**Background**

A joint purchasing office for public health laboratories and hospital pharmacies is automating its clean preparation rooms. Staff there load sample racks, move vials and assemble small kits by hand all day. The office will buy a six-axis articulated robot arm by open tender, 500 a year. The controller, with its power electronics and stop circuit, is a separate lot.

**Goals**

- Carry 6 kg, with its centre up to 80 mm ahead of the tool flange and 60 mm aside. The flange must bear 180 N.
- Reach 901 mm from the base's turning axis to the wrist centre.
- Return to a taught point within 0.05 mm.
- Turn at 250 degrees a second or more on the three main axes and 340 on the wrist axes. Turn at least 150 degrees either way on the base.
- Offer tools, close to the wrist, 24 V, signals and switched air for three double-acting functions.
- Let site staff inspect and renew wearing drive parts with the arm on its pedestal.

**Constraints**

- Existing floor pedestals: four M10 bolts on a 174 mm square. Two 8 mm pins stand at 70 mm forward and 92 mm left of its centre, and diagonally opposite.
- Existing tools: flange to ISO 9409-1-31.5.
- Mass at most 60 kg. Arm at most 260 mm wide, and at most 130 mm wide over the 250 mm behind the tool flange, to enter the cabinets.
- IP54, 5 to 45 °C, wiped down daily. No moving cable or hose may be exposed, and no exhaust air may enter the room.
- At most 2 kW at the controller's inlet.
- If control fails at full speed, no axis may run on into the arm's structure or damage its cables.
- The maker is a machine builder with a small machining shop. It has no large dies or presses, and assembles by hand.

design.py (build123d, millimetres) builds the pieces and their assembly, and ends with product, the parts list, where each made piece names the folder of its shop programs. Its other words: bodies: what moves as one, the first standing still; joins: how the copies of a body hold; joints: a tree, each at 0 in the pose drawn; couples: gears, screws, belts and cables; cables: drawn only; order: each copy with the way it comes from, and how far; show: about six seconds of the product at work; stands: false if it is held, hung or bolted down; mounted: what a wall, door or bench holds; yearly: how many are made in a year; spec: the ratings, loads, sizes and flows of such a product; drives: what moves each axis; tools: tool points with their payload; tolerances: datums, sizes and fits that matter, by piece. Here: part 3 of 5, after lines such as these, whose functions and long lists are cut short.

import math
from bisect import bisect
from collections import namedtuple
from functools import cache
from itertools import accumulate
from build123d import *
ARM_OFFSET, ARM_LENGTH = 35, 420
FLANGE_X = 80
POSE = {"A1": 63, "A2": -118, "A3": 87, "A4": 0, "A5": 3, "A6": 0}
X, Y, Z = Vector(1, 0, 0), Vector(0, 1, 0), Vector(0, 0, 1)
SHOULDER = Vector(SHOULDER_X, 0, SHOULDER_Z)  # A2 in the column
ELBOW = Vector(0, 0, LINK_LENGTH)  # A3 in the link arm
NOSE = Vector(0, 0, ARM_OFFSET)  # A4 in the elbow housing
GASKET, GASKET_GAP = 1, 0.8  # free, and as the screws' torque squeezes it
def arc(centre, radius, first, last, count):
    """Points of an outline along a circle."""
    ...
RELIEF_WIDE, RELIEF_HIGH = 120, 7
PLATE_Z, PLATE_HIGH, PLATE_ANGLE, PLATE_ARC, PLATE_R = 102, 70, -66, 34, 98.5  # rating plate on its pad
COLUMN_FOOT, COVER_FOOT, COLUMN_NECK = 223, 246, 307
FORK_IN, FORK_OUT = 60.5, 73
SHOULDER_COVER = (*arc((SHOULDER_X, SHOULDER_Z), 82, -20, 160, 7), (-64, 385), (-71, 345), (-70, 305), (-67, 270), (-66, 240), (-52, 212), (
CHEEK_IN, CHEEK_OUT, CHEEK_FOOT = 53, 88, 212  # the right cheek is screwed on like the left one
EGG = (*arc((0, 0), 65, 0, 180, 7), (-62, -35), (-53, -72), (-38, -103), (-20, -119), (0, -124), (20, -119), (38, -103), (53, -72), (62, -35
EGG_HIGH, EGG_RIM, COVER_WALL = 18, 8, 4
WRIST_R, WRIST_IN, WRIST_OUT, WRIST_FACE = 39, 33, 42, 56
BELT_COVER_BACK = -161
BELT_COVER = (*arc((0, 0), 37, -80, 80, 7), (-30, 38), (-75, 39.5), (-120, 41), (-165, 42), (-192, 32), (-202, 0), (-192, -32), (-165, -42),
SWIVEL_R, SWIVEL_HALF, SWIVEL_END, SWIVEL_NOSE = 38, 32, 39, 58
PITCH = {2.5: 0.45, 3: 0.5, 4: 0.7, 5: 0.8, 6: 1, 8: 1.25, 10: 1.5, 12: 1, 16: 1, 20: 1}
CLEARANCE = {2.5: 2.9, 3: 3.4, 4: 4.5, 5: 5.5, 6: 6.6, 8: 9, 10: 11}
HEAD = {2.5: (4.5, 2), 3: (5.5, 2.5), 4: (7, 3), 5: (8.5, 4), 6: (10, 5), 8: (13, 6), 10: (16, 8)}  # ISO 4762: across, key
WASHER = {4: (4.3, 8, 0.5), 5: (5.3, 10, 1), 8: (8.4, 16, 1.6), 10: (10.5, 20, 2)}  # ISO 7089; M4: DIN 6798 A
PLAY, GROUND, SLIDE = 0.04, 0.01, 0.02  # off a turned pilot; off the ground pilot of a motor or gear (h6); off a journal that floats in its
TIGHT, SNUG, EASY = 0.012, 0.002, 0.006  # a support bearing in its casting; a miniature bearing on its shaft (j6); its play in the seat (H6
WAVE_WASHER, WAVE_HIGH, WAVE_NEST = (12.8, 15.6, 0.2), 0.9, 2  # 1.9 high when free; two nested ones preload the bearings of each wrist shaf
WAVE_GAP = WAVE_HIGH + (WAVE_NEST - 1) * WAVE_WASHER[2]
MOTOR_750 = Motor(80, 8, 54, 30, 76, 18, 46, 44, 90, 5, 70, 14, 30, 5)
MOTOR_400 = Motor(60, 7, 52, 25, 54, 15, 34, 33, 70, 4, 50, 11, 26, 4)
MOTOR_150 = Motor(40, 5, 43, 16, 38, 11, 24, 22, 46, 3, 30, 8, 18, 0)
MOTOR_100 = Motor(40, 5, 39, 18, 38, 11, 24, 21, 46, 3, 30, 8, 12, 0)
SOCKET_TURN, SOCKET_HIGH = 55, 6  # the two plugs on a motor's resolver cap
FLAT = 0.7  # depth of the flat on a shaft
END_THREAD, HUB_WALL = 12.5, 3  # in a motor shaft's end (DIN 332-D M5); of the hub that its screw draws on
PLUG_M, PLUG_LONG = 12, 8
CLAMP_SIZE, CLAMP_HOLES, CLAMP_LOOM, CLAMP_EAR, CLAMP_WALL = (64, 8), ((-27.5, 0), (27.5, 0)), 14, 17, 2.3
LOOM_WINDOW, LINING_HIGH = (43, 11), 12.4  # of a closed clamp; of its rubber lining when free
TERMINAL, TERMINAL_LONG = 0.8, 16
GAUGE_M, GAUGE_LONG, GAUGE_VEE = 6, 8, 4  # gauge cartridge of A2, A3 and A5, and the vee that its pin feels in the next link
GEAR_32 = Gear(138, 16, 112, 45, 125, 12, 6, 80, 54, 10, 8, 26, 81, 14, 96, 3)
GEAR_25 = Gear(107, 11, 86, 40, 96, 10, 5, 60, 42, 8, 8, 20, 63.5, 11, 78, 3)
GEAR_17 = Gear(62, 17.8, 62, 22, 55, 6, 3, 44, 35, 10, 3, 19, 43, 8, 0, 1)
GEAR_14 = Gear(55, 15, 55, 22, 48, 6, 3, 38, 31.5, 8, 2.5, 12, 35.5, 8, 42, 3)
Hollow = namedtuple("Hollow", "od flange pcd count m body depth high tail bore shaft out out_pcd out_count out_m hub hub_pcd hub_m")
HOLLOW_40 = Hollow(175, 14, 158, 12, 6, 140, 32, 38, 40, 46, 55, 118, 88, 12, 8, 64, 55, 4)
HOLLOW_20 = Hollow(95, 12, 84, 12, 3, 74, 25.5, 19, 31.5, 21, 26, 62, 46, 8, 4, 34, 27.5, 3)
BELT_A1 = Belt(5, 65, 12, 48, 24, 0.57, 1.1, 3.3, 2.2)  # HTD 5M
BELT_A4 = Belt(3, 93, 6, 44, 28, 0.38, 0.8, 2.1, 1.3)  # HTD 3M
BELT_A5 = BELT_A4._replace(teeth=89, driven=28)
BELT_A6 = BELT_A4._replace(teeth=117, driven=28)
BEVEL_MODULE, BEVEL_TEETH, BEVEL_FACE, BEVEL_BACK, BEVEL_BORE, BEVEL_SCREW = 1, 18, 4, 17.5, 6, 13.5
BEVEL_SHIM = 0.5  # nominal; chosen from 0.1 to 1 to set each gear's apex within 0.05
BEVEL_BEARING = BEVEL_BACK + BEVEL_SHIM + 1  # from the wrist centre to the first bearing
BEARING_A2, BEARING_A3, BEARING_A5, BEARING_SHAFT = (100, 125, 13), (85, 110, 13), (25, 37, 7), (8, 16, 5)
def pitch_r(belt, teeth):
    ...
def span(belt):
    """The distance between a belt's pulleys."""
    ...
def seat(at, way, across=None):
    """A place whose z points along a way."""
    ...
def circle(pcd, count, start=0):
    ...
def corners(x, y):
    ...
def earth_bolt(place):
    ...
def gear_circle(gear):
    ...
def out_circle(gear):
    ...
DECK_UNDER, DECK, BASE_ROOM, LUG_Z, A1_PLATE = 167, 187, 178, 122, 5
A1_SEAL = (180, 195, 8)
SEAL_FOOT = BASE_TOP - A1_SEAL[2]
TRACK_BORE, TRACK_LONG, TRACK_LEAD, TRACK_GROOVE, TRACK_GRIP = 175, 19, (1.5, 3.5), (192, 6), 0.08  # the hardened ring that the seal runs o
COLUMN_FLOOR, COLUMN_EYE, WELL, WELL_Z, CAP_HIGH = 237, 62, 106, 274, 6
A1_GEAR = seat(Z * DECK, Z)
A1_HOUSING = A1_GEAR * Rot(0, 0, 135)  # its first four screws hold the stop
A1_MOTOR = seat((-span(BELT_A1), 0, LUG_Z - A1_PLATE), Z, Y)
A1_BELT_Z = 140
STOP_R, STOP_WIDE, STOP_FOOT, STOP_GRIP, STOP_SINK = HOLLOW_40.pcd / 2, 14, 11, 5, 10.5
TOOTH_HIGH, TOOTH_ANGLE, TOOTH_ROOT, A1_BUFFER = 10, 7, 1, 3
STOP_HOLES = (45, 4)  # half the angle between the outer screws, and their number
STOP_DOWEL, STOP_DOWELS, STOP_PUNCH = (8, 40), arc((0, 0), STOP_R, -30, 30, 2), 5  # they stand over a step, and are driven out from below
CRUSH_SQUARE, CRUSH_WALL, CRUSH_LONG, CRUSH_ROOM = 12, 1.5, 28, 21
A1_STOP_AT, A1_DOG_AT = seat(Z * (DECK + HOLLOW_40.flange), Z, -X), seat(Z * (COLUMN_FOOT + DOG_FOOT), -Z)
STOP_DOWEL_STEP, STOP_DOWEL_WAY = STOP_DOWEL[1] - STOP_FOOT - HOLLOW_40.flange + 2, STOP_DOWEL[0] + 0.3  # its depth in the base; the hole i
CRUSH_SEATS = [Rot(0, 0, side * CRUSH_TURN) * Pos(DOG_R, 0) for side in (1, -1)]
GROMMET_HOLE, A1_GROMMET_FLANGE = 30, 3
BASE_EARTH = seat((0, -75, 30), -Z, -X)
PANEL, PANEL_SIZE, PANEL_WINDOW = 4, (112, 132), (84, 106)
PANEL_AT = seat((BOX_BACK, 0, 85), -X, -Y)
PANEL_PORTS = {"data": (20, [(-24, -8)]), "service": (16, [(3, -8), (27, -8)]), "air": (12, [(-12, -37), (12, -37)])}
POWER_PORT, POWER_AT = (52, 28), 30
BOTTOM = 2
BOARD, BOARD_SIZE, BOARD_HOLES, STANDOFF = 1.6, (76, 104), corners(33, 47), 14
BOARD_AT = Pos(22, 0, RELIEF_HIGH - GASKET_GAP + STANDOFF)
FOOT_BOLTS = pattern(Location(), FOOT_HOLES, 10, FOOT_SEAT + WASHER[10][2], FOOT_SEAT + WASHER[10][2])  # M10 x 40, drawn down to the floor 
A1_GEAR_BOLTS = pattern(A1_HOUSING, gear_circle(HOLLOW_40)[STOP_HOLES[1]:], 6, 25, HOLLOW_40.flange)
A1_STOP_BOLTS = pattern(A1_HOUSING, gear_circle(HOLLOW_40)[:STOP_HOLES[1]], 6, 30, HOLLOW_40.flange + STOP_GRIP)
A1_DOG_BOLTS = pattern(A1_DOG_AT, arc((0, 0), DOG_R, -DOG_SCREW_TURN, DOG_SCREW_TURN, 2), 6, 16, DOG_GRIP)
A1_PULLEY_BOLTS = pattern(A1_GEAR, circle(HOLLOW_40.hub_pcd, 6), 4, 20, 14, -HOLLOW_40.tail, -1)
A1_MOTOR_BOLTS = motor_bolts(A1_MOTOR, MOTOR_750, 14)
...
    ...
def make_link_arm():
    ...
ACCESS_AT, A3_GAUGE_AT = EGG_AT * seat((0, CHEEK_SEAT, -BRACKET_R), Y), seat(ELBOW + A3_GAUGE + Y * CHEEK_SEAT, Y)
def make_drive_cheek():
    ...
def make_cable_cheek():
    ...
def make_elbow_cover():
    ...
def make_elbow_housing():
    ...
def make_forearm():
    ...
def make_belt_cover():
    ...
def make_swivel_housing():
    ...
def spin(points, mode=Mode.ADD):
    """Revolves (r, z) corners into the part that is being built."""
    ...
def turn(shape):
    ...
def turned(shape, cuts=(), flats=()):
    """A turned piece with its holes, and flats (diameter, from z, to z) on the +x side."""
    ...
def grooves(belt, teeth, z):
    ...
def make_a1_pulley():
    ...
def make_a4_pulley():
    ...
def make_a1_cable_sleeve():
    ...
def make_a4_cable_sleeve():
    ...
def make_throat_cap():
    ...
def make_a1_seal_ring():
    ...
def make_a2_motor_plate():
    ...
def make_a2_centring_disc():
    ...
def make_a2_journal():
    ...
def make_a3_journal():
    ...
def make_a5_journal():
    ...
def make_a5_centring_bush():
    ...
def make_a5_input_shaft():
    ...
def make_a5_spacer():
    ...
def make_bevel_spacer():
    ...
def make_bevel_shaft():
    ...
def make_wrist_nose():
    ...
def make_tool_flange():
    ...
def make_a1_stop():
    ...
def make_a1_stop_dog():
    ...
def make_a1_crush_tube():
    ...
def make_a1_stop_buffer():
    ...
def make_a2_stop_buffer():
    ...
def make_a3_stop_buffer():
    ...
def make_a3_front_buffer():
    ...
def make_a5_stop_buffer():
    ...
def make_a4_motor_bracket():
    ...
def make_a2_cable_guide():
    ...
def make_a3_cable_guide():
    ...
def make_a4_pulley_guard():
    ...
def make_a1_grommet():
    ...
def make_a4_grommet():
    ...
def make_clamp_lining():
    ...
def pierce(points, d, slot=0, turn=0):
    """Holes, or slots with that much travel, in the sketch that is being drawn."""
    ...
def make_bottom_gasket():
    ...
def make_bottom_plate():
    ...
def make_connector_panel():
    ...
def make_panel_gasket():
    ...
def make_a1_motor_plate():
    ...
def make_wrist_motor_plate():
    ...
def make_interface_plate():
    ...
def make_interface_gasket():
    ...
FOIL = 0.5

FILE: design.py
def make_rating_plate():
    with BuildPart() as plate:
        with BuildSketch(Plane.XZ):
            with Locations((PLATE_R, 0)):
                Rectangle(FOIL, PLATE_HIGH, align=Align.MIN)
        revolve(axis=Axis.Z, revolution_arc=PLATE_ARC)
    return plate.part


def gasket(outline, points, m, boss, wide, least, pads=()):
    """A cover's flat gasket, with the side view's z as its y. least: x and z of a cover that is cut square."""
    flat = lambda wire: Face(wire.rotate(Axis.X, -90))
    inner = flat(rim(outline, 0, wide + 0.3)) & Pos(least[0] + wide, least[1] + wide) * Rectangle(900, 900, align=Align.MIN)
    inner = inner.cut(*[lobe(outline, p, boss) for p in points], *[Pos(p) * RectangleRounded(*SHOULDER_PAD, 7) for p in pads])
    with BuildPart() as part:
        with BuildSketch():
            add(flat(rim(outline, 0, 0.3)))
            with Locations(least):
                Rectangle(900, 900, align=Align.MIN, mode=Mode.INTERSECT)
            add(max(inner.faces(), key=lambda face: face.area), mode=Mode.SUBTRACT)
            pierce(points, CLEARANCE[m])
        extrude(amount=GASKET)
    return part.part


def make_shoulder_gasket():
    return gasket(SHOULDER_COVER, SHOULDER_UPPER + SHOULDER_LOWER, 5, 6.5, 4.5, (-200, COVER_FOOT + 1), SHOULDER_PADS)


def make_elbow_gasket():
    return gasket(EGG, EGG_HOLES, 4, 5.5, EGG_RIM - 0.5, (-200, -200))


def make_belt_cover_gasket():
    return gasket(BELT_COVER, BELT_COVER_HOLES, 3, 4.8, 3.3, (BELT_COVER_BACK + 1, -200))


def circuit_board(size, points):
    with BuildPart() as board:
        with BuildSketch():
            Rectangle(*size)
            pierce(points, 3.2)
        extrude(amount=BOARD)
    return board.part


def make_resolver_board():
    return circuit_board(BOARD_SIZE, BOARD_HOLES)


def make_valve_board():
    return circuit_board(IO_SIZE, IO_HOLES)


def ring(bore, d, first, last):
    return [(bore / 2, first), (d / 2, first), (d / 2, last), (bore / 2, last)]


def spun(points):
    with BuildPart() as part:
        spin(points)
    return part.part


def d_bore(d, first, last):
    """Takes the bore for a shaft with a flat out of the part that is being built."""
    add(rod((0, 0, 0), Z, d, first, last) - block((d / 2 - FLAT, d), (-d, d), (first, last)), mode=Mode.SUBTRACT)


def plain_holes(points, d, first, last):
    add([rod((x, y, 0), Z, d, first, last) for x, y in points], mode=Mode.SUBTRACT)


@cache
def make_cap_screw(m, length):
    across, key = HEAD[m]
    with BuildPart() as screw:
        spin([(0, -length), (m * 0.4, -length), (m / 2, m / 10 - length), (m / 2, 0), (across / 2, 0), (across / 2, m * 0.9), (across / 2 - m / 10, m), (0, m)])
        with BuildSketch(Plane.XY.offset(m)):
            RegularPolygon(key / 2, 6, major_radius=False)
        extrude(amount=-m * 0.55, mode=Mode.SUBTRACT)
    return screw.part


@cache
def make_washer(m):
    return spun(ring(*WASHER[m][:2], 0, WASHER[m][2]))


@cache
def make_dowel(d, length):
    return turned(Turned(((d, length),), ()))


@cache
def make_diamond_pin(d, length):
    """A dowel whose upper half is relieved along x, toward the round dowel."""
    with BuildPart() as pin:
        turn(Turned(((d + TIGHT, length / 2), (d - 0.01, length)), ()))
        with BuildSketch(Plane.XY.offset(length / 2)):
            Circle(d)
            Polygon((0.4 * d, 0), (0, 0.7 * d), (-0.4 * d, 0), (0, -0.7 * d), align=None, mode=Mode.SUBTRACT)
        extrude(amount=length, mode=Mode.SUBTRACT)
    return pin.part


def make_button_screw():
    with BuildPart() as screw:  # ISO 7380 M6
        with BuildSketch(Plane.XZ):
            with BuildLine():
                Polyline((2.6, 3.3), (0, 3.3), (0, -LOAD_BOLT.length), (3, -LOAD_BOLT.length), (3, 0), (5.25, 0), (5.25, 0.6))
                RadiusArc((2.6, 3.3), (5.25, 0.6), 5.6)
            make_face()
        revolve(axis=Axis.Z)
        with BuildSketch(Plane.XY.offset(3.3)):
            RegularPolygon(2, 6, major_radius=False)
        extrude(amount=-2, mode=Mode.SUBTRACT)
    return screw.part


@cache
def make_gauge_cartridge():
    with BuildPart() as cartridge:  # with its sprung pin drawn back and its cap on
        with BuildSketch():
            RegularPolygon(4, 6, major_radius=False)
        extrude(amount=2.5)
        spin([(0, -GAUGE_LONG), (GAUGE_M / 2, -GAUGE_LONG), (GAUGE_M / 2, 2.5), (3.8, 2.5), (3.8, 5.5), (3.3, 6), (0, 6)])
        spin(ring(2, 2.4, -GAUGE_LONG, -2), Mode.SUBTRACT)
    return cartridge.part


@cache
def make_shim():
    return spun(ring(BEVEL_BORE, 2 * BEVEL_BORE, 0, BEVEL_SHIM))


@cache
def make_wave_washer():
    bore, d, thick = WAVE_WASHER
    wave = (WAVE_HIGH - thick) / 2
    edges = [Edge.make_spline([(x, y, wave + wave * math.cos(3 * math.atan2(y, x))) for x, y in circle(across, 36)], periodic=True) for across in (bore, d)]
    with BuildPart() as washer:
        extrude(Face.make_surface_from_curves(*edges), thick, dir=Z)
    return washer.part


def make_o_ring(bore, cord):
    with BuildPart() as seal:
        Torus((bore + cord) / 2, cord / 2)
    return seal.part


def make_lip_seal(size):
    shaft, d, wide = size
    return spun([(d / 2, 0), (d / 2, wide), (shaft / 2 + 0.6, wide), (shaft / 2 + 0.6, wide / 2), (shaft / 2 - 0.15, 1.5), (shaft / 2 + 0.6, 0.5), (shaft / 2 + 1.8, 0.5), (shaft / 2 + 1.8, wide - 1.5), (d / 2 - 1.5, wide - 1.5), (d / 2 - 1.5, 0)])


def make_end_cap(d):
    return spun([(0, CAP_HIGH), (0, CAP_HIGH - 1.5), (d / 2 - 2, CAP_HIGH - 1.5), (d / 2 - 2, 0), (d / 2 - 0.4, 0), (d / 2 + 0.2, 1), (d / 2 + 0.2, CAP_HIGH)])


@cache
def make_bearing(size):
    """The inner ring, and the outer ring with its balls and seals."""
    bore, d, wide = size
    split, race = bore / 2 + (d - bore) * 0.16, (d - bore) * 0.04
    track = lambda gap: [(split + gap, 0), (split + gap, wide * 0.3), (split + gap - race, wide / 2), (split + gap, wide * 0.7), (split + gap, wide)]
    seal = [(d / 2 - (d - bore) * 0.16, z) for z in (wide - 0.3, wide, 0, 0.3)]
    outer = [(split + 0.1, 0.3), *track(0.1)[1:4], (split + 0.1, wide - 0.3), *seal[:2], (d / 2 - 0.3, wide), (d / 2, wide - 0.3), (d / 2, 0.3), (d / 2 - 0.3, 0), *seal[2:]]
    return spun([*track(0), (bore / 2 + 0.3, wide), (bore / 2, wide - 0.3), (bore / 2, 0.3), (bore / 2 + 0.3, 0)]), spun(outer)


def socket_z(motor):
    return -motor.stator - motor.brake - motor.cap / 2


@cache
def make_motor(motor):
    """An AC servomotor with its face on z = 0: stator in its frame, rotor, brake and resolver."""
    brake_end = -motor.stator - motor.brake
    end, journal = brake_end - motor.cap, motor.shaft
    with BuildPart() as stator:
        with BuildSketch():
            Rectangle(motor.square, motor.square)
            Circle((motor.pcd + HEAD[motor.m][0]) / 2 + 0.2, mode=Mode.INTERSECT)
            pierce(circle(motor.pcd, 4, 45), CLEARANCE[motor.m])
        extrude(amount=-motor.flange)
        with BuildSketch():
            Rectangle(motor.brake_d, motor.brake_d)
            Circle((motor.pcd - HEAD[motor.m][0] - 1) / 2, mode=Mode.INTERSECT)
        extrude(amount=-motor.stator)
        spin([(0, 0), (motor.pilot / 2 - GROUND / 2, 0), (motor.pilot / 2 - GROUND / 2, 2), (motor.pilot / 2 - 0.5, 2.5), (0, 2.5)])
        spin(ring(0, motor.rotor + 1, 3 - motor.stator, -motor.flange), Mode.SUBTRACT)
        spin(ring(0, journal + 0.08, -motor.stator, 3), Mode.SUBTRACT)
    with BuildPart() as rotor:
        spin([(0, end + 3), (journal / 2, end + 3), (journal / 2, motor.reach - 0.5), (journal / 2 - 0.5, motor.reach), (0, motor.reach)])
        spin(ring(0, motor.rotor, 3.2 - motor.stator, -motor.flange - 0.2))  # magnets
        spin(ring(0, motor.brake_d - 10, -motor.stator - 4, -motor.stator - 1))  # brake disc
        spin(ring(0, motor.cap_d / 2 + 2, end + 3, brake_end - 2))  # resolver rotor
        add(block((journal / 2 - FLAT, journal), (-journal, journal), (motor.reach - min(motor.reach - 3, 20), motor.reach)), mode=Mode.SUBTRACT)
        if motor.end_m:
            plain_holes([(0, 0)], motor.end_m, motor.reach - END_THREAD, motor.reach)
    with BuildPart() as brake:
        spin([(motor.brake_d / 2 - 4, -motor.stator), (motor.brake_d / 2 - 4, -motor.stator - 4.2), (journal / 2 + 0.04, -motor.stator - 4.2), (journal / 2 + 0.04, brake_end),
              (motor.brake_d / 2 - 1.5, brake_end), (motor.brake_d / 2, brake_end + 1.5), (motor.brake_d / 2, -motor.stator)])
        if motor.end_m:
            plain_holes(guide_holes(motor), 3, brake_end, brake_end + 7)
    with BuildPart() as resolver:
        spin([(0, end), (motor.cap_d / 2 - 1, end), (motor.cap_d / 2, end + 1), (motor.cap_d / 2, brake_end), (motor.cap_d / 4 + 1.4, brake_end), (motor.cap_d / 4 + 1.4, end + 2), (0, end + 2)])
        with Locations((0, 0, socket_z(motor))):  # keyed plugs for power and brake, and for the resolver
            with PolarLocations(motor.cap_d / 2 + SOCKET_HIGH, 2, -SOCKET_TURN, 4 * SOCKET_TURN):
                Box(SOCKET_HIGH + 2, motor.cap - 3, motor.cap - 3, align=(Align.MAX, Align.CENTER, Align.CENTER))
    return stator.part, rotor.part, brake.part, resolver.part


def out_depth(gear):
    return round(gear.out_m * 1.7 + 1)


@cache
def make_gear(gear, shaft_end=0, end_m=0):
    """A cup-type strain wave unit with its input face on z = 0: circular spline in its housing, flexspline with the output and its crossed rollers, wave generator.
    With a shaft_end, the hub slides on a motor's shaft and is closed there for its end screw."""
    teeth, floor, top = gear.length * 0.3, gear.length - out_depth(gear) - 1.5, gear.length - gear.proud
    roller = gear.out / 25
    row = min((floor + top) / 2 + 0.5, top - roller - 0.2)
    rollers = lambda gap: [(gear.out / 2 + gap, row - roller), (gear.out / 2 + roller + gap, row), (gear.out / 2 + gap, row + roller)]
    inner = gear.spline / 2 + 0.15
    with BuildPart() as housing:
        pilot = [(inner, -1.8), (gear.pilot / 2 - 0.4, -1.8), (gear.pilot / 2 - GROUND / 2, -1.4), (gear.pilot / 2 - GROUND / 2, 0)] if gear.pilot else [(inner, 0)]
        step = [(gear.od / 2 - PLAY / 2, gear.flange), (gear.body / 2 - PLAY / 2, gear.flange)] if gear.od > gear.body else []
        spin([*pilot, (gear.od / 2 - 0.5, 0), (gear.od / 2 - PLAY / 2, 0.5), *step, (gear.body / 2 - PLAY / 2, top - 0.5), (gear.body / 2 - 0.5, top),
              (gear.out / 2 + 0.06, top), *rollers(0.06)[::-1], (gear.out / 2 + 0.06, floor + math.copysign(0.4, gear.spline - gear.out)), (inner, floor + math.copysign(0.4, gear.spline - gear.out))])
        plain_holes(gear_circle(gear), CLEARANCE[gear.m], 0, gear.flange)
        plain_holes(gear_circle(gear), HEAD[gear.m][0] + 0.4, gear.flange, top)
        if gear.od > gear.body:  # O-ring groove
            spin(ring(gear.pilot + 0.4, gear.pilot + 4.8, 0, 1.15), Mode.SUBTRACT)
    with BuildPart() as output:
        cup = gear.spline / 2
        spin([(cup - 0.7, 0.5), (cup, 0.5), (cup, floor), (gear.out / 2, floor), *rollers(0), (gear.out / 2 - GROUND / 2, top), (gear.out / 2 - GROUND / 2, gear.length - 0.3), (gear.out / 2 - 0.3, gear.length),
              (gear.bore / 2, gear.length), (gear.bore / 2, floor - 1.5), (cup - 0.7, floor - 1.5)])
        plain_holes(out_circle(gear), gear.out_m, gear.length - out_depth(gear), gear.length)
        if gear is GEAR_14:
            plain_holes(circle(TOOL_PCD, 1), TOOL_PIN + PLAY, gear.length - FLANGE_DOWEL / 2 - 0.5, gear.length)
    with BuildPart() as wave:
        hub, tail, head = gear.shaft * 0.7, -7 if gear is GEAR_14 else 1, shaft_end + HUB_WALL if shaft_end else teeth + 5
        spin([(0, tail), (hub, tail), (hub, 1.5), (cup - 0.85, 1.5), (cup - 0.85, teeth), (hub, teeth), (hub, head), (0, head)])
        if shaft_end:
            d_bore(gear.shaft + 0.01, tail, shaft_end)
            plain_holes([(0, 0)], CLEARANCE[end_m], shaft_end, head)
        elif gear is GEAR_17:  # its shaft slides in through the output, and the screw comes from the open side
            d_bore(gear.shaft + 0.01, tail + HUB_WALL, head)
            plain_holes([(0, 0)], CLEARANCE[A5_HUB_BOLT.m], tail, head)
        else:
            d_bore(gear.shaft - 0.015, tail, head)
        mouth, inward = (head, -1) if gear is GEAR_17 else (tail, 1)
        spin([(0, mouth), (gear.shaft / 2 + 0.3, mouth), (gear.shaft / 2 - 1, mouth + 1.3 * inward), (0, mouth + 1.3 * inward)], Mode.SUBTRACT)  # lead-in
    return housing.part, output.part, wave.part


@cache
def make_hollow_gear(gear):
    """A closed strain wave unit with a hollow input shaft and its flange on z = 0: housing, output, input shaft."""
    top, roller = gear.high - 4, gear.out / 30
    rollers = lambda gap: [(gear.out / 2 + gap, top / 2 + 1 - roller), (gear.out / 2 + roller + gap, top / 2 + 1), (gear.out / 2 + gap, top / 2 + 1 + roller)]
    body, eye = gear.body / 2 - PLAY / 2, gear.shaft / 2 + 0.05
    cup, teeth = gear.body * 0.36, gear.depth * 0.7
    with BuildPart() as housing:
        spin([(eye, -gear.depth), (body - 0.8, -gear.depth), (body, 0.8 - gear.depth), (body, 0), (gear.od / 2, 0), (gear.od / 2, gear.flange), (body, gear.flange), (body, top),
              (gear.out / 2 + 0.05, top), *rollers(0.05)[::-1], (gear.out / 2 + 0.05, 2), (cup + 0.15, 2), (cup + 0.15, -teeth - 0.5), (eye, -teeth - 0.5)])
        plain_holes(gear_circle(gear), CLEARANCE[gear.m], 0, gear.flange)
        if gear is HOLLOW_40:
            plain_holes([tuple(Vector(spot).rotate(Axis.Z, STOP_HOLES[0]))[:2] for spot in STOP_DOWELS], STOP_DOWEL_WAY, 0, gear.flange)
    with BuildPart() as output:
        edge = gear.out / 2 - PLAY / 2
        spin([(eye, 2.3), (cup - 0.7, 2.3), (cup - 0.7, -teeth), (cup, -teeth), (cup, 2.3), (edge, 2.3), *rollers(-PLAY / 2), (edge, gear.high - 0.5), (edge - 0.5, gear.high), (eye, gear.high)])
        plain_holes(out_circle(gear), gear.out_m, gear.high - out_depth(gear), gear.high)
    with BuildPart() as shaft:
        hub, neck = gear.hub / 2 - PLAY / 2, gear.shaft / 2
        spin([(gear.bore / 2, -gear.tail), (hub - 0.4, -gear.tail), (hub, 0.4 - gear.tail), (hub, -gear.depth - 0.3), (neck, -gear.depth - 0.3), (neck, -teeth - 0.2), (cup - 0.85, -teeth - 0.2),
              (cup - 0.85, -teeth / 2), (neck, -teeth / 2), (neck, gear.high - 1), (gear.bore / 2, gear.high - 1)])
        plain_holes(circle(gear.hub_pcd, 6), gear.hub_m, -gear.tail, -gear.depth - 0.8)
    return housing.part, output.part, shaft.part


def pulley_wide(belt):
    return belt.wide + 2.4


@cache
def make_pulley(belt, bore, flanged=True):
    """A pulley with a low boss that bears on a bearing's inner ring; the middle of its teeth is z = 0. Only the motors' pulleys have flanges."""
    tip, half = pitch_r(belt, belt.driver) - belt.land, pulley_wide(belt) / 2
    teeth = grooves(belt, belt.driver, -half)
    with BuildPart() as pulley:
        spin([(0, -half - PULLEY_BOSS), (bore / 2 + 1.2, -half - PULLEY_BOSS), (bore / 2 + 1.2, -half), (tip, -half), (tip, half), (0, half)])
        extrude(teeth, 2 * half, mode=Mode.SUBTRACT)
        for z in (-half, half - 0.8) * flanged:
            spin(ring(0, 2 * tip + 4, z, z + 0.8))
        d_bore(bore + 0.01, -half - PULLEY_BOSS, half)
        add(rod((0, 0, 0), X, 3, 1, tip + 1), mode=Mode.SUBTRACT)
    return pulley.part


@cache
def make_set_screw(length):
    with BuildPart() as screw:
        spin([(0, -length), (1.15, -length), (1.5, 0.35 - length), (1.5, 0), (0, 0)])
        with BuildSketch():
            RegularPolygon(0.75, 6, major_radius=False)
        extrude(amount=-2, mode=Mode.SUBTRACT)
    return screw.part


def make_belt(belt):
    """A toothed belt round the driven pulley at the origin and the motor's pulley on +x."""
    big, small, apart = pitch_r(belt, belt.driven), pitch_r(belt, belt.driver), span(belt)
    lean = math.asin((big - small) / apart)
    run = apart * math.cos(lean)

    def band(out):
        near, far = (arc((x, 0), r + out, start, end, 3) for x, r, start, end in ((0, big, 90 - math.degrees(lean), 270 + math.degrees(lean)), (apart, small, math.degrees(lean) - 90, 90 - math.degrees(lean))))
        return Wire([Edge.make_three_point_arc(*near), Edge.make_line(near[2], far[0]), Edge.make_three_point_arc(*far), Edge.make_line(far[2], near[0])])

    with BuildPart() as part:
        with BuildSketch():
            add(Face(band(belt.back), [band(-belt.land)]))
            places = [(big - belt.land, belt.pitch * k) for k in range(3, int(run / belt.pitch) - 1)]  # teeth on the free runs only
            with Locations(*[(r * math.sin(lean) + s * math.cos(lean), side * (r * math.cos(lean) - s * math.sin(lean))) for r, s in places for side in (1, -1)]):
                Circle(belt.groove / 2 - 0.1)
        extrude(amount=belt.wide / 2, both=True)
    return part.part


@cache
def make_mitre_gear():
    """A straight mitre gear with its apex at the origin and its hub toward +z."""
    m, cone = BEVEL_MODULE, BEVEL_MODULE * BEVEL_TEETH / math.sqrt(2)
    toe = 1 - BEVEL_FACE / cone
    back = lambda h, share=1: ((cone + h) * share / math.sqrt(2), (cone - h) * share / math.sqrt(2))  # r and z on the back cone, h above the pitch cone
    involute = lambda r: math.tan(a := math.acos(min(cone * math.cos(math.radians(20)) / r, 1))) - a
    flank = [(h, math.sqrt(2) * ((math.pi * m / 4 + 0.05) / cone + involute(cone + h) - involute(cone))) for h in (m * t for t in (-1.25, -0.7, -0.3, 0.1, 0.6, 1.2))]
    gap = [(h, -turn) for h, turn in flank[::-1]] + flank
    heel, tip = ([(back(h, share)[0] * math.cos(turn), back(h, share)[0] * math.sin(turn), back(h, share)[1]) for h, turn in gap] for share in (1.1, toe - 0.08))
    space = Solid(Shell([Face(Wire.make_polygon(points)) for points in (*([heel[k - 1], heel[k], tip[k], tip[k - 1]] for k in range(12)), *([end[k], end[k + 1], end[10 - k], end[11 - k]] for end in (heel, tip) for k in range(5)))])).fix()
    with BuildPart() as gear:
        spin([(0, back(-1.5, toe)[1]), back(-1.5, toe), back(m, toe), back(m), back(-2.5), (6, back(-2.5)[1]), (6, BEVEL_BACK), (0, BEVEL_BACK)])
        with PolarLocations(0, BEVEL_TEETH):
            add(space, mode=Mode.SUBTRACT)
        d_bore(BEVEL_BORE, 0, BEVEL_BACK)
        add(rod(Z * BEVEL_SCREW, X, 3, 1, 7), mode=Mode.SUBTRACT)
        spin(ring(0, BEVEL_BORE, BEVEL_BACK - 2, BEVEL_BACK), Mode.SUBTRACT)
    return gear.part


@cache
def make_standoff():
    with BuildPart() as post:
        with BuildSketch():
            RegularPolygon(2.75, 6, major_radius=False)
            Circle(1.5, mode=Mode.SUBTRACT)
        extrude(amount=STANDOFF)
    return post.part


@cache
def make_spacer():
    return spun(ring(3.2, 6, -5, 0))


@cache
def make_round_socket(thread, high, pins, foot=0):
    """A panel socket or air fitting that screws in from z = 0, by a hexagon or a square foot."""
    with BuildPart() as socket:
        with BuildSketch():
            if foot:
                RectangleRounded(foot, foot, 4)
            else:
                RegularPolygon(thread / 2 + 1.5, 6, major_radius=False)
        extrude(amount=6 if foot else 4)
        spin(ring(0, thread, -9, 0))
        spin(ring(0, thread - 2, 4, high))
        spin(ring(0, thread - 6, 6, high), Mode.SUBTRACT)
        if pins:
            with Locations((0, 0, 6)):
                with PolarLocations(thread / 2 - 5, pins):
                    Cylinder(0.5, 5, align=(Align.CENTER, Align.CENTER, Align.MIN))
        else:
            spin(ring(0, 4, -9, 6), Mode.SUBTRACT)
    return socket.part


@cache
def make_screw_plug(m=PLUG_M, head=17, long=PLUG_LONG, key=6):
    with BuildPart() as plug:
        spin([(0, -long), (m / 2, -long), (m / 2, 0), (head / 2, 0), (head / 2, 3), (0, 3)])
        with BuildSketch(Plane.XY.offset(3)):
            RegularPolygon(key / 2, 6, major_radius=False)
        extrude(amount=-key - 1, mode=Mode.SUBTRACT)
    return plug.part


@cache
def make_ring_terminal():
    with BuildPart() as terminal:
        with BuildSketch():
            Circle(4)
            Rectangle(TERMINAL_LONG - 5, 3.6, align=(Align.MIN, Align.CENTER))
            Circle(2.15, mode=Mode.SUBTRACT)
        extrude(amount=TERMINAL)
        add(rod(Z * 2.2, X, 4.2, TERMINAL_LONG - 7, TERMINAL_LONG))
        add(rod(Z * 2.2, X, 2.6, TERMINAL_LONG - 7, TERMINAL_LONG), mode=Mode.SUBTRACT)
    return terminal.part


def clamp_half(first, last):
    """The cap is drawn down on the saddle, and squeezes the lining between them."""
    with BuildPart() as clamp:
        add(tray(Location(), CLAMP_SIZE, 3.5, CLAMP_EAR))
        with Locations((0, 0, CLAMP_LOOM)):
            Box(LOOM_WINDOW[0] + 2 * CLAMP_WALL, CLAMP_SIZE[1], LOOM_WINDOW[1] + 2 * CLAMP_WALL)
        add(tray(seat((0, -5, CLAMP_LOOM), Y), LOOM_WINDOW, 2, 10), mode=Mode.SUBTRACT)
        plain_holes(CLAMP_HOLES, CLEARANCE[4], 0, CLAMP_EAR)
        add(block((-99, 99), (-99, 99), (first, last)), mode=Mode.INTERSECT)
    return clamp.part


@cache
def make_loom_clamp():
    return clamp_half(0, CLAMP_LOOM)


@cache
def make_clamp_cap():
    return clamp_half(CLAMP_LOOM, 2 * CLAMP_LOOM)


def make_coding_ring():
    return spun(ring(14, 19, 14, 24))


def make_socket_cap():
    return spun([(6.75, 24), (9, 24), (8.5, 41), (7, 43), (0, 43), (0, 36), (6.75, 36)])


def make_power_socket():
    with BuildPart() as socket:
        with BuildSketch():
            RectangleRounded(74, 36, 3)
            pierce(corners(32, 12), CLEARANCE[3])
        extrude(amount=4)
        with BuildSketch(Plane.XY.offset(-14)):
            RectangleRounded(POWER_PORT[0] - 1, POWER_PORT[1] - 1, 3)
        extrude(amount=36)
        with BuildSketch(Plane.XY.offset(8)):
            RectangleRounded(POWER_PORT[0] - 6, POWER_PORT[1] - 6, 2)
            with GridLocations(5, 5, 8, 4):
                Circle(0.8, mode=Mode.SUBTRACT)
        extrude(amount=14, mode=Mode.SUBTRACT)
    return socket.part


def make_valve_block():
    with BuildPart() as valves:
        with Locations((VALVE_X, 0, 0)):
            Box(*VALVE_SIZE, align=(Align.CENTER, Align.CENTER, Align.MAX))
        with Locations(*[(VALVE_X, side * 5.3, -8) for side in (1, -1)]):
            Box(VALVE_SIZE[0], 0.6, VALVE_SIZE[2], align=(Align.CENTER, Align.CENTER, Align.MAX), mode=Mode.SUBTRACT)
        plain_holes(AIR_PORTS, AIR_BORE, -6, 0)
        add([rod(port, X, 4, 0, 8) for port in (VALVE_INLET, VALVE_OUTLET)], mode=Mode.SUBTRACT)
        plain_holes(VALVE_HOLES, 3, -7, 0)
        plain_holes(IO_HOLES, 3, -VALVE_SIZE[2], 7 - VALVE_SIZE[2])
    return valves.part


# ---- Places. The base faces -y.
BASE = Rot(0, 0, -90)
COLUMN = BASE * Rot(0, 0, -POSE["A1"])
LINK = COLUMN * Pos(SHOULDER) * Rot(0, POSE["A2"] + 90, 0)
ARM = LINK * elbow_frame(POSE["A3"])
FOREARM = ARM * Pos(ARM_LENGTH, 0, ARM_OFFSET) * Rot(-POSE["A4"], 0, 0)
SWIVEL = FOREARM * Rot(0, POSE["A5"], 0)
FLANGE = SWIVEL * Rot(-POSE["A6"], 0, 0)
FRAME = {"base": BASE, "column": COLUMN, "link arm": LINK, "elbow": ARM, "forearm": FOREARM, "swivel": SWIVEL, "flange": FLANGE, "A1 input": BASE, "A2 rotor": LINK, "A3 rotor": ARM, "A4 input": ARM, "A5 input": FOREARM}
EARTHS = {"base": BASE_EARTH, "column": COLUMN_EARTH, "link arm": LINK_EARTH, "elbow": ELBOW_EARTH, "forearm": FOREARM_EARTH}
EARTH_SCREWS = [f"{body.capitalize()} earth screw" for body in EARTHS]

# The screws of gears and stops are class 12.9, the others 8.8.
# Screws go in with a thread locker, which also seals the through holes; the earth screws go in dry, with toothed washers, on masked faces.
# Gear, motor, journal and cheek faces that have no gasket take a surface sealant.
SCREWS = {  # name: the body and its sets of screws
    "Foot bolt": ("base", [FOOT_BOLTS]), **{name: (body, [earth_bolt(place)]) for name, (body, place) in zip(EARTH_SCREWS, EARTHS.items())},
    "A1 dog screw": ("column", [A1_DOG_BOLTS]), "A2 guide screw": ("link arm", [A2_GUIDE_BOLTS]), "A3 guide screw": ("elbow", [A3_GUIDE_BOLTS]),
    "A4 tension screw": ("elbow", [DRAW_BOLT]), "A4 guard screw": ("elbow", [GUARD_BOLTS]), "A5 hub screw": ("A5 input", [A5_HUB_BOLT]),
    "Column clamp screw": ("column", [COLUMN_CLAMP_BOLTS]), "Cheek clamp screw": ("link arm", [CHEEK_CLAMP_BOLTS]), "A2 hub screw": ("A2 rotor", [A2_HUB_BOLT]), "A3 hub screw": ("A3 rotor", [A3_HUB_BOLT]),
    "A1 gear screw": ("base", [A1_GEAR_BOLTS]), "A1 stop screw": ("base", [A1_STOP_BOLTS]), "A1 pulley screw": ("A1 input", [A1_PULLEY_BOLTS]),
    "A1 motor screw": ("base", [A1_MOTOR_BOLTS]), "A1 plate screw": ("base", [A1_PLATE_BOLTS]), "Panel screw": ("base", [PANEL_BOLTS]), "Power socket screw": ("base", [POWER_BOLTS]),
    "Bottom screw": ("base", [BOTTOM_BOLTS]), "Standoff screw": ("base", [STANDOFF_BOLTS]), "Board screw": ("base", [BOARD_BOLTS]),
    "A1 output screw": ("column", [A1_OUT_BOLTS]), "A2 output screw": ("column", [A2_OUT_BOLTS]), "A2 journal screw": ("column", [A2_JOURNAL_BOLTS]),
    "Long shoulder cover screw": ("column", [SHOULDER_BOLTS[side][0] for side in (1, -1)]), "Short shoulder cover screw": ("column", [SHOULDER_BOLTS[side][1] for side in (1, -1)]),
    "A2 gear screw": ("link arm", [A2_GEAR_BOLTS]), "A2 motor screw": ("link arm", [A2_MOTOR_BOLTS]), "A3 output screw": ("link arm", [A3_OUT_BOLTS]), "A3 journal screw": ("link arm", [A3_JOURNAL_BOLTS]),
    "Long cheek screw": ("link arm", [CHEEK_BOLTS[side][0] for side in (1, -1)]), "Short cheek screw": ("link arm", [CHEEK_BOLTS[side][1] for side in (1, -1)]), "Elbow cover screw": ("link arm", list(EGG_BOLTS.values())),
    "A3 gear screw": ("elbow", [A3_GEAR_BOLTS]), "A3 motor screw": ("elbow", [A3_MOTOR_BOLTS]), "A4 gear screw": ("elbow", [A4_GEAR_BOLTS]), "A4 pulley screw": ("A4 input", [A4_PULLEY_BOLTS]),
    "A4 motor screw": ("elbow", [A4_MOTOR_BOLTS]), "Bracket screw": ("elbow", [BRACKET_BOLTS]),
    "A4 output screw": ("forearm", [A4_OUT_BOLTS]), "Wrist motor screw": ("forearm", WRIST_MOTOR_BOLTS), "Wrist plate screw": ("forearm", WRIST_PLATE_BOLTS), "A5 output screw": ("forearm", [A5_OUT_BOLTS]),
    "A5 journal screw": ("forearm", [A5_JOURNAL_BOLTS]), "Belt cover screw": ("forearm", list(BELT_COVER_BOLTS.values())), "Interface screw": ("forearm", [INTERFACE_BOLTS]),
    "Valve screw": ("forearm", [VALVE_BOLTS]), "Valve board screw": ("forearm", [IO_BOLTS]),
    "A5 gear screw": ("swivel", [A5_GEAR_BOLTS]), "A6 gear screw": ("swivel", [A6_GEAR_BOLTS]), "Flange screw": ("flange", [A6_OUT_BOLTS]),
}


def screws(name):
    body, sets = SCREWS[name]
    return [FRAME[body] * seat(spot + bolts.way * bolts.grip, bolts.way) * make_cap_screw(bolts.m, bolts.length) for bolts in sets for spot in bolts.spots]


def washers(*names):
    return [FRAME[body] * seat(spot + bolts.way * (bolts.grip - WASHER[bolts.m][2]), bolts.way) * make_washer(bolts.m) for body, sets in map(SCREWS.get, names) for bolts in sets for spot in bolts.spots]


A1_BUFFERS_AT = [A1_STOP_AT * Rot(0, 0, side * TOOTH_ANGLE / 2) * seat((STOP_R, 0, STOP_FOOT + (TOOTH_HIGH + TOOTH_ROOT) / 2), Y * side, Z) for side in (1, -1)]
DOWELS_AT = [LINK * seat((x, side * (CHEEK_IN - 8), z), Y * side) for (x, z), side in zip((CHEEK_DOWELS[0], *CHEEK_DOWELS), (1, -1, 1))]
GAUGES_AT = [COLUMN * seat(SHOULDER + A2_GAUGE - Y * FORK_OUT, -Y), LINK * A3_GAUGE_AT, FOREARM * seat(A5_GAUGE - Y * WRIST_OUT, -Y)]
A1_PULLEY_AT = BASE * A1_MOTOR * Pos(0, 0, A1_BELT_Z - LUG_Z + A1_PLATE)
A4_PULLEY_AT = ARM * A4_MOTOR * Pos(0, 0, A4_BELT_X - A4_MOTOR_X)
WRIST_PULLEYS_AT = [FOREARM * seat((x, side * WRIST_BELT_Y, 0), Y * side, -X) for x, side in ((-span(BELT_A5), 1), (0, 1), (-span(BELT_A6), -1), (0, -1))]
CROSS_AXIS = FOREARM * seat((0, 0, 0), -Y, -X)  # z runs from the wrist centre out along each bevel shaft
NOSE_AXIS = SWIVEL * seat((0, 0, 0), X, -Y) * Rot(0, 0, 180 / BEVEL_TEETH - POSE["A5"])
PANEL_FACE = BASE * PANEL_AT * Pos(0, 0, GASKET_GAP + PANEL)
WAVES_AT = [axis * Pos(0, 0, WRIST_OUT - BEARING_SHAFT[2] - WAVE_GAP + k * WAVE_WASHER[2]) for axis in (FOREARM * seat((0, 0, 0), Y), CROSS_AXIS, NOSE_AXIS) for k in range(WAVE_NEST)]
CLAMPS_AT = (COLUMN * COLUMN_CLAMP, LINK * CHEEK_CLAMP)
A4_GROMMETS_AT = (FOREARM * seat(X * (FOREARM_FLOOR + A4_TWIST + A4_GROMMET_FLANGE), -X, -Y), ARM * seat(NOSE + X * (GUARD_X - A4_GROMMET_FLANGE), X, -Y))
INTERFACE_FACE = FOREARM * INTERFACE_AT * Pos(0, 0, GASKET_GAP + INTERFACE)
USER_AT = INTERFACE_FACE * Pos(USER_X, 0)
OVER = Rot(180, 0, 0)


def gasket_at(side, y):
    return seat(Y * (side * (y + GASKET_GAP / 2) + GASKET / 2), -Y)


if __name__ == "__main__":
    big_motor, mid_motor, roll_motor, wrist_motor = map(make_motor, (MOTOR_750, MOTOR_400, MOTOR_150, MOTOR_100))
    a1_gear, a4_gear = map(make_hollow_gear, (HOLLOW_40, HOLLOW_20))
    a2_gear, a3_gear = make_gear(GEAR_32, MOTOR_750.reach - A2_PLATE - A2_SPIGOT, MOTOR_750.end_m), make_gear(GEAR_25, MOTOR_400.reach - WEB_OUT + WEB_IN, MOTOR_400.end_m)
    a5_gear, a6_gear = map(make_gear, (GEAR_17, GEAR_14))
    elbow_cover, belt_cover, wrist_plate, bevel_shaft = make_elbow_cover(), make_belt_cover(), make_wrist_motor_plate(), make_bevel_shaft()
    shoulder_gasket, elbow_gasket, belt_gasket = make_shoulder_gasket(), make_elbow_gasket(), make_belt_cover_gasket()
    big_motors, wrist_motors = (BASE * A1_MOTOR, LINK * A2_MOTOR), (FOREARM * A5_MOTOR, FOREARM * A6_MOTOR)
    shaft_bearings = [FOREARM * seat(Y * WRIST_OUT, -Y), *(axis * Pos(0, 0, z) for axis in (CROSS_AXIS, NOSE_AXIS) for z in (BEVEL_BEARING, WRIST_OUT - BEARING_SHAFT[2])),
                      FOREARM * seat(Y * (WRIST_OUT - A5_BUSH.outside[-1][1]), Y)]
    assembly = Compound(children=[
        BASE * make_base(),  # Base-1
        BASE * Pos(0, 0, PLATE_Z) * Rot(0, 0, PLATE_ANGLE - PLATE_ARC / 2) * make_rating_plate(),  # Rating plate-1
        BASE * Pos(0, 0, RELIEF_HIGH - GASKET_GAP - BOTTOM) * make_bottom_plate(),  # Bottom plate-1
        BASE * Pos(0, 0, RELIEF_HIGH - (GASKET_GAP + GASKET) / 2) * make_bottom_gasket(),  # Bottom gasket-1
        BASE * BOARD_AT * make_resolver_board(),  # Resolver board-1
        *[BASE * Pos(spot) * make_standoff() for spot in STANDOFF_BOLTS.spots],  # Standoff
        PANEL_FACE * Pos(0, 0, -PANEL) * make_connector_panel(),  # Connector panel-1
        BASE * PANEL_AT * Pos(0, 0, (GASKET_GAP - GASKET) / 2) * make_panel_gasket(),  # Panel gasket-1
        PANEL_FACE * Pos(0, POWER_AT) * make_power_socket(),  # Power socket-1
        PANEL_FACE * Pos(PANEL_PORTS["data"][1][0]) * make_round_socket(20, 20, 12),  # Data socket-1
        *[PANEL_FACE * Pos(spot) * make_round_socket(16, 14, 12) for spot in PANEL_PORTS["service"][1]],  # Service socket
        *[PANEL_FACE * Pos(spot) * make_round_socket(12, 13, 0) for spot in PANEL_PORTS["air"][1]],  # Air fitting
        *[FRAME[body] * place * make_ring_terminal() for body, place in EARTHS.items()],  # Earth terminal
        *[place * make_gauge_cartridge() for place in GAUGES_AT],  # Gauge cartridge
        *[place * make_loom_clamp() for place in CLAMPS_AT],  # Cable clamp
        *[place * make_clamp_cap() for place in CLAMPS_AT],  # Clamp cap
        *[place * seat((0, -CLAMP_SIZE[1] / 2, CLAMP_LOOM), Y) * make_clamp_lining() for place in CLAMPS_AT],  # Clamp lining
        BASE * Pos(0, 0, LUG_Z - A1_PLATE - A1_GROMMET_FLANGE) * make_a1_grommet(),  # A1 grommet-1
        *[place * make_a4_grommet() for place in A4_GROMMETS_AT],  # A4 grommet
        *[place * make_screw_plug() for place in (COLUMN * seat(SHOULDER + Y * (FORK_OUT + A2_DISC), Y), LINK * seat(ELBOW + Y * CHEEK_OUT, Y), LINK * ACCESS_AT)],  # Screw plug
        BASE * A1_HOUSING * a1_gear[0],  # A1 gear housing-1
        COLUMN * A1_GEAR * a1_gear[1],  # A1 gear output-1
        BASE * A1_GEAR * a1_gear[2],  # A1 wave generator-1
        BASE * Pos(0, 0, A1_BELT_Z - 7) * make_a1_pulley(),  # A1 gear pulley-1
        A1_PULLEY_AT * make_pulley(BELT_A1, MOTOR_750.shaft),  # A1 motor pulley-1
        BASE * seat(Z * A1_BELT_Z, Z, -X) * make_belt(BELT_A1),  # A1 belt-1
        BASE * Pos(0, 0, LUG_Z - A1_PLATE) * make_a1_motor_plate(),  # A1 motor plate-1
        *[place * big_motor[0] for place in big_motors],  # Main motor stator
        *[place * big_motor[1] for place in big_motors],  # Main motor rotor
        *[place * big_motor[2] for place in big_motors],  # Main motor brake
        *[place * big_motor[3] for place in big_motors],  # Main motor resolver
        BASE * A1_STOP_AT * make_a1_stop(),  # A1 stop-1
        *[BASE * A1_STOP_AT * Pos(x, y, STOP_FOOT - STOP_DOWEL[1]) * make_dowel(STOP_DOWEL[0] + TIGHT, STOP_DOWEL[1]) for x, y in STOP_DOWELS],  # A1 stop dowel
        *[BASE * place * make_a1_stop_buffer() for place in A1_BUFFERS_AT],  # A1 stop buffer
        BASE * Pos(0, 0, SEAL_FOOT) * make_lip_seal(A1_SEAL),  # A1 lip seal-1
        COLUMN * make_column(),  # Column-1
        COLUMN * A1_DOG_AT * make_a1_stop_dog(),  # A1 stop dog-1
        *[COLUMN * A1_DOG_AT * place * seat(Z * (CRUSH_SQUARE / 2), Y) * make_a1_crush_tube() for place in CRUSH_SEATS],  # A1 crush tube
        COLUMN * Pos(0, 0, COLUMN_FOOT + TRACK_GROOVE[1] - TRACK_LONG) * make_a1_seal_ring(),  # A1 seal ring-1
        COLUMN * seat(Z * COLUMN_FLOOR, -Z) * make_a1_cable_sleeve(),  # A1 cable sleeve-1
        COLUMN * Pos(0, 0, WELL_Z) * make_end_cap(WELL),  # Saddle cap-1
        *[COLUMN * place * make_a2_stop_buffer() for place in A2_BUFFERS_AT],  # A2 stop buffer
        COLUMN * seat(SHOULDER + Y * (FORK_OUT + A2_DISC), -Y) * make_a2_centring_disc(),  # A2 centring disc-1
        COLUMN * seat(SHOULDER - Y * FORK_OUT, Y) * make_a2_journal(),  # A2 journal-1
        COLUMN * make_left_shoulder_cover(),  # Left shoulder cover-1
        COLUMN * make_right_shoulder_cover(),  # Right shoulder cover-1
        *[COLUMN * gasket_at(side, FORK_OUT) * shoulder_gasket for side in (1, -1)],  # Shoulder gasket
        LINK * make_link_arm(),  # Link arm-1
        LINK * A2_GEAR * a2_gear[0],  # A2 gear housing-1
        COLUMN * Pos(SHOULDER) * A2_GEAR * a2_gear[1],  # A2 gear output-1
        LINK * A2_GEAR * Rot(0, 0, 90) * a2_gear[2],  # A2 wave generator-1
        LINK * A2_GEAR * Pos(0, 0, -A2_PLATE - A2_SPIGOT) * make_a2_motor_plate(),  # A2 motor plate-1
        LINK * A2_MOTOR * Pos(0, 0, 8) * OVER * make_lip_seal(A2_INPUT_SEAL),  # A2 input seal-1
        LINK * seat(Y * A2_SEAL_Y, Y) * make_lip_seal(A2_SEAL),  # A2 lip seal-1
        LINK * A2_GEAR * Pos(0, 0, 0.57) * make_o_ring(GEAR_32.pilot + 1, 1.5),  # A2 O ring-1
        LINK * seat(Y * A2_BEARING_Y, -Y) * make_bearing(BEARING_A2)[0],  # A2 bearing inner ring-1
        LINK * seat(Y * A2_BEARING_Y, -Y) * make_bearing(BEARING_A2)[1],  # A2 bearing outer ring-1
        LINK * make_drive_cheek(),  # Drive cheek-1
        LINK * make_cable_cheek(),  # Cable cheek-1
        *[place * make_dowel(6, 16) for place in DOWELS_AT[:2]],  # Cheek dowel
        DOWELS_AT[2] * make_diamond_pin(6, 16),  # Cheek diamond pin-1
        LINK * A3_BUFFERS_AT[0] * make_a3_stop_buffer(),  # A3 stop buffer-1
        LINK * A3_BUFFERS_AT[1] * make_a3_front_buffer(),  # A3 front buffer-1
        LINK * A2_GUIDE_AT * Pos(0, 0, -A2_GUIDE.behind) * make_a2_cable_guide(),  # A2 cable guide-1
        LINK * seat(ELBOW + Y * (A3_JOURNAL_Y - 4), Y) * make_a3_journal(),  # A3 journal-1
        *[LINK * EGG_AT * Rot(0, 0, turn) * Pos(0, CHEEK_OUT + GASKET_GAP, 0) * elbow_cover for turn in (0, 180)],  # Elbow cover
        *[LINK * EGG_AT * gasket_at(side, CHEEK_OUT) * elbow_gasket for side in (1, -1)],  # Elbow gasket
        ARM * make_elbow_housing(),  # Elbow housing-1
        ARM * Pos(LOAD_BOLT.spots[0]) * make_button_screw(),  # Nose screw-1
        ARM * SIGHT_AT * make_screw_plug(SIGHT_M, *SIGHT_PLUG),  # Belt sight plug-1
        ARM * make_a4_pulley_guard(),  # A4 pulley guard-1
        ARM * A3_GUIDE_AT * Pos(0, 0, -A3_GUIDE.behind) * make_a3_cable_guide(),  # A3 cable guide-1
        ARM * A3_GEAR * a3_gear[0],  # A3 gear housing-1
        LINK * Pos(ELBOW) * A3_GEAR * a3_gear[1],  # A3 gear output-1
        ARM * A3_GEAR * Rot(0, 0, 90) * a3_gear[2],  # A3 wave generator-1
        ARM * A3_GEAR * Pos(0, 0, 0.57) * make_o_ring(GEAR_25.pilot + 1, 1.5),  # A3 O ring-1
        ARM * A3_MOTOR * mid_motor[0],  # A3 motor stator-1
        ARM * A3_MOTOR * mid_motor[1],  # A3 motor rotor-1
        ARM * A3_MOTOR * mid_motor[2],  # A3 motor brake-1
        ARM * A3_MOTOR * mid_motor[3],  # A3 motor resolver-1
        ARM * seat(Y * A3_BEARING_Y, -Y) * make_bearing(BEARING_A3)[0],  # A3 bearing inner ring-1
        ARM * seat(Y * A3_BEARING_Y, -Y) * make_bearing(BEARING_A3)[1],  # A3 bearing outer ring-1
        ARM * A4_GEAR * a4_gear[0],  # A4 gear housing-1
        FOREARM * seat(X * (A4_SEAT - ARM_LENGTH), X) * a4_gear[1],  # A4 gear output-1
        ARM * A4_GEAR * a4_gear[2],  # A4 wave generator-1
        ARM * seat(NOSE + X * (A4_BELT_X - 4), X) * make_a4_pulley(),  # A4 gear pulley-1
        ARM * seat(NOSE + X * A4_BELT_X, X, (0, A4_MOTOR_Y, A4_MOTOR_Z - ARM_OFFSET)) * make_belt(BELT_A4),  # A4 belt-1
        ARM * make_a4_motor_bracket(),  # A4 motor bracket-1
        ARM * A4_MOTOR * roll_motor[0],  # A4 motor stator-1
        ARM * A4_MOTOR * roll_motor[1],  # A4 motor rotor-1
        ARM * A4_MOTOR * roll_motor[2],  # A4 motor brake-1
        ARM * A4_MOTOR * roll_motor[3],  # A4 motor resolver-1
        *[place * make_pulley(BELT_A5, MOTOR_100.shaft) for place in (A4_PULLEY_AT, *WRIST_PULLEYS_AT[::2])],  # Wrist pulley
        *[place * make_pulley(BELT_A5, BEARING_SHAFT[0], False) for place in WRIST_PULLEYS_AT[1::2]],  # Plain pulley
        *[place * seat(X * (MOTOR_100.shaft / 2 - FLAT + 6), X) * make_set_screw(6) for place in (A4_PULLEY_AT, *WRIST_PULLEYS_AT)],  # Pulley set screw
        A1_PULLEY_AT * seat(X * (MOTOR_750.shaft / 2 - FLAT + 6), X) * make_set_screw(6),  # Pulley set screw-6
        FOREARM * make_forearm(),  # Forearm-1
        FOREARM * seat(X * (FOREARM_FLOOR + A4_TWIST), -X) * make_a4_cable_sleeve(),  # A4 cable sleeve-1
        FOREARM * A5_BUFFER_AT * Pos(0, 0, -THROAT_CAP.outside[-1][1]) * make_throat_cap(),  # Throat cap-1
        FOREARM * A5_BUFFER_AT * make_a5_stop_buffer(),  # A5 stop buffer-1
        *[FOREARM * turn * belt_cover for turn in (Location(), OVER)],  # Belt cover
        *[FOREARM * gasket_at(side, WRIST_OUT) * belt_gasket for side in (1, -1)],  # Belt cover gasket
        FOREARM * INTERFACE_AT * Pos(0, 0, GASKET_GAP) * make_interface_plate(),  # Interface plate-1
        FOREARM * INTERFACE_AT * Pos(0, 0, (GASKET_GAP - GASKET) / 2) * make_interface_gasket(),  # Interface gasket-1
        FOREARM * INTERFACE_AT * make_valve_block(),  # Valve block-1
        *[INTERFACE_FACE * Pos(spot) * make_screw_plug(AIR_M, *AIR_PLUG) for spot in AIR_PORTS],  # Air plug
        FOREARM * IO_AT * make_valve_board(),  # Valve board-1
        *[FOREARM * IO_AT * Pos(spot) * make_spacer() for spot in IO_HOLES],  # Board spacer
        USER_AT * make_round_socket(16, 34, 8, USER_FOOT),  # User socket-1
        USER_AT * make_coding_ring(),  # Coding ring-1
        USER_AT * make_socket_cap(),  # Socket cap-1
        *[place * wrist_plate for place in wrist_motors],  # Wrist motor plate
        *[place * wrist_motor[0] for place in wrist_motors],  # Wrist motor stator
        *[place * wrist_motor[1] for place in wrist_motors],  # Wrist motor rotor
        *[place * wrist_motor[2] for place in wrist_motors],  # Wrist motor brake
        *[place * wrist_motor[3] for place in wrist_motors],  # Wrist motor resolver
        WRIST_PULLEYS_AT[1] * make_belt(BELT_A5),  # A5 belt-1
        WRIST_PULLEYS_AT[3] * make_belt(BELT_A6),  # A6 belt-1
        FOREARM * seat(Y * WRIST_OUT, -Y) * make_a5_centring_bush(),  # A5 centring bush-1
        FOREARM * seat(Y * (WRIST_OUT + 9), -Y, -X) * make_a5_input_shaft(),  # A5 input shaft-1
        FOREARM * seat(Y * (WRIST_OUT - BEARING_SHAFT[2]), -Y) * make_a5_spacer(),  # A5 spacer-1
        FOREARM * seat(-Y * WRIST_OUT, Y) * make_a5_journal(),  # A5 journal-1
        *[axis * Pos(0, 0, WRIST_OUT + 9) * OVER * bevel_shaft for axis in (CROSS_AXIS, NOSE_AXIS)],  # Bevel shaft
        *[axis * Pos(0, 0, BEVEL_BEARING + BEARING_SHAFT[2]) * make_bevel_spacer() for axis in (CROSS_AXIS, NOSE_AXIS)],  # Bevel spacer
        *[axis * Pos(0, 0, BEVEL_BACK) * make_shim() for axis in (CROSS_AXIS, NOSE_AXIS)],  # Mitre shim
        *[axis * make_mitre_gear() for axis in (CROSS_AXIS, NOSE_AXIS)],  # Mitre gear
        *[axis * seat((BEVEL_BORE / 2 - FLAT + 3, 0, BEVEL_SCREW), X) * make_set_screw(3) for axis in (CROSS_AXIS, NOSE_AXIS)],  # Mitre set screw
        *[place * make_bearing(BEARING_SHAFT)[0] for place in shaft_bearings],  # Shaft bearing inner ring
        *[place * make_bearing(BEARING_SHAFT)[1] for place in shaft_bearings],  # Shaft bearing outer ring
        *[place * make_wave_washer() for place in WAVES_AT],  # Wave washer
        SWIVEL * make_swivel_housing(),  # Swivel housing-1
        SWIVEL * seat(-Y * SWIVEL_HALF, Y) * make_bearing(BEARING_A5)[0],  # A5 bearing inner ring-1
        SWIVEL * seat(-Y * SWIVEL_HALF, Y) * make_bearing(BEARING_A5)[1],  # A5 bearing outer ring-1
        SWIVEL * A5_GEAR * a5_gear[0],  # A5 gear housing-1
        FOREARM * A5_GEAR * a5_gear[1],  # A5 gear output-1
        FOREARM * A5_GEAR * Rot(0, 0, -90) * a5_gear[2],  # A5 wave generator-1
        SWIVEL * seat(X * BEVEL_BEARING, X) * make_wrist_nose(),  # Wrist nose-1

        SWIVEL * A6_GEAR * a6_gear[0],  # A6 gear housing-1
        FLANGE * A6_GEAR * a6_gear[1],  # A6 gear output-1
        NOSE_AXIS * Pos(0, 0, SWIVEL_END + NOSE_RING) * a6_gear[2],  # A6 wave generator-1
        FLANGE * seat(X * (FLANGE_X - TOOL_FLANGE.outside[-1][1]), X) * make_tool_flange(),  # Tool flange-1
        FLANGE * A6_GEAR * Pos(0, 0, GEAR_14.length + 0.57) * make_o_ring(*FLANGE_RING),  # Flange O ring-1
        FLANGE * A6_GEAR * Pos(TOOL_PCD / 2, 0, GEAR_14.length - FLANGE_DOWEL / 2) * make_dowel(TOOL_PIN, FLANGE_DOWEL),  # Flange dowel-1
        *washers(*EARTH_SCREWS),  # Earth washer
        *washers("Bracket screw"),  # Bracket washer
        *washers("Long cheek screw", "Short cheek screw"),  # Cheek washer
        *washers("Foot bolt"),  # Foot washer
        *screws("Foot bolt"),  # Foot bolt
        *screws("Base earth screw"),  # Base earth screw
        *screws("Column earth screw"),  # Column earth screw
        *screws("Link arm earth screw"),  # Link arm earth screw
        *screws("Elbow earth screw"),  # Elbow earth screw
        *screws("Forearm earth screw"),  # Forearm earth screw
        *screws("A1 dog screw"),  # A1 dog screw
        *screws("A2 guide screw"),  # A2 guide screw
        *screws("A3 guide screw"),  # A3 guide screw
        *screws("A4 tension screw"),  # A4 tension screw
        *screws("A4 guard screw"),  # A4 guard screw
        *screws("A5 hub screw"),  # A5 hub screw
        *screws("Column clamp screw"),  # Column clamp screw
        *screws("Cheek clamp screw"),  # Cheek clamp screw
        *screws("A2 hub screw"),  # A2 hub screw
        *screws("A3 hub screw"),  # A3 hub screw
        *screws("A1 gear screw"),  # A1 gear screw
        *screws("A1 stop screw"),  # A1 stop screw
        *screws("A1 pulley screw"),  # A1 pulley screw
        *screws("A1 motor screw"),  # A1 motor screw
        *screws("A1 plate screw"),  # A1 plate screw
        *screws("Panel screw"),  # Panel screw
        *screws("Power socket screw"),  # Power socket screw
        *screws("Bottom screw"),  # Bottom screw
        *screws("Standoff screw"),  # Standoff screw
        *screws("Board screw"),  # Board screw
        *screws("A1 output screw"),  # A1 output screw
        *screws("A2 output screw"),  # A2 output screw
        *screws("A2 journal screw"),  # A2 journal screw
        *screws("Long shoulder cover screw"),  # Long shoulder cover screw
        *screws("Short shoulder cover screw"),  # Short shoulder cover screw
        *screws("A2 gear screw"),  # A2 gear screw
        *screws("A2 motor screw"),  # A2 motor screw
        *screws("A3 output screw"),  # A3 output screw
        *screws("A3 journal screw"),  # A3 journal screw
        *screws("Long cheek screw"),  # Long cheek screw
        *screws("Short cheek screw"),  # Short cheek screw
        *screws("Elbow cover screw"),  # Elbow cover screw
        *screws("A3 gear screw"),  # A3 gear screw
        *screws("A3 motor screw"),  # A3 motor screw
        *screws("A4 gear screw"),  # A4 gear screw
        *screws("A4 pulley screw"),  # A4 pulley screw
        *screws("A4 motor screw"),  # A4 motor screw
        *screws("Bracket screw"),  # Bracket screw
        *screws("A4 output screw"),  # A4 output screw
        *screws("Wrist motor screw"),  # Wrist motor screw
        *screws("Wrist plate screw"),  # Wrist plate screw
        *screws("A5 output screw"),  # A5 output screw
        *screws("A5 journal screw"),  # A5 journal screw
        *screws("Belt cover screw"),  # Belt cover screw
        *screws("Interface screw"),  # Interface screw
        *screws("Valve screw"),  # Valve screw
        *screws("Valve board screw"),  # Valve board screw
        *screws("A5 gear screw"),  # A5 gear screw
        *screws("A6 gear screw"),  # A6 gear screw
        *screws("Flange screw"),  # Flange screw
    ])


# ---- The product
def made(folder, material="aluminium A356", finish="white paint", **more):
    return {"folder": folder, "material": material, "finish": finish, **more}


def bought(name, material, finish, grams, **more):
    return {"bought": name, "material": material, "finish": finish, "grams": grams, **more}


def threads(points, m, first, last, male=False):
    return [{"male": male, "d": m, "pitch": PITCH[m], "from": [x, y, first], "to": [x, y, last]} for x, y in points]


def motor_pieces(prefix, motor, name, grams):
    looks = (("stator", "aluminium and electrical steel", "black paint"), ("rotor", "steel", "bright steel"), ("brake", "steel", "dark grey paint"), ("resolver", "aluminium", "black paint"))
    brake_end = -motor.stator - motor.brake
    end = {"rotor": {"threads": threads([(0, 0)], motor.end_m, motor.reach, motor.reach - END_THREAD)}, "brake": {"threads": threads(guide_holes(motor), 3, brake_end, brake_end + 7)}} if motor.end_m else {}
    return {f"{prefix} motor {part}": bought(name, material, finish, mass, **end.get(part, {})) for (part, material, finish), mass in zip(looks, grams)}


def gear_pieces(axis, gear, name, grams, finish="grey steel"):
    face = gear.high if isinstance(gear, Hollow) else gear.length
    hub = {"threads": threads(circle(gear.hub_pcd, 6), gear.hub_m, -gear.tail, -gear.depth - 0.8)} if isinstance(gear, Hollow) else {}
    return {f"{axis} gear housing": bought(name, "alloy steel", finish, grams[0]),
            f"{axis} gear output": bought(name, "bearing steel", "bright steel", grams[1], threads=threads(out_circle(gear), gear.out_m, face, face - out_depth(gear))),
            f"{axis} wave generator": bought(name, "alloy steel", "bright steel", grams[2], **hub)}


def bearing_pieces(prefix, name, grams=0):
    return {f"{prefix} bearing {part} ring": bought(name, "bearing steel", "bright steel", round(grams * share)) if grams else {"bought": name} for part, share in (("inner", 0.35), ("outer", 0.65))}


def each(name, *numbers):
    return [f"{name}-{n}" for n in numbers]


def set_of(name, index=0):
    """The copies of one set of screws."""
    ends = [0, *accumulate(len(bolts.spots) for bolts in SCREWS[name][1])]
    return each(name, *range(ends[index] + 1, ends[index + 1] + 1))


def screws_on(body):
    return [copy for name, (on, sets) in SCREWS.items() if on == body for index in range(len(sets)) for copy in set_of(name, index)]


def case(prefix, n=1):
    return [f"{prefix} motor {part}-{n}" for part in ("stator", "brake", "resolver")]
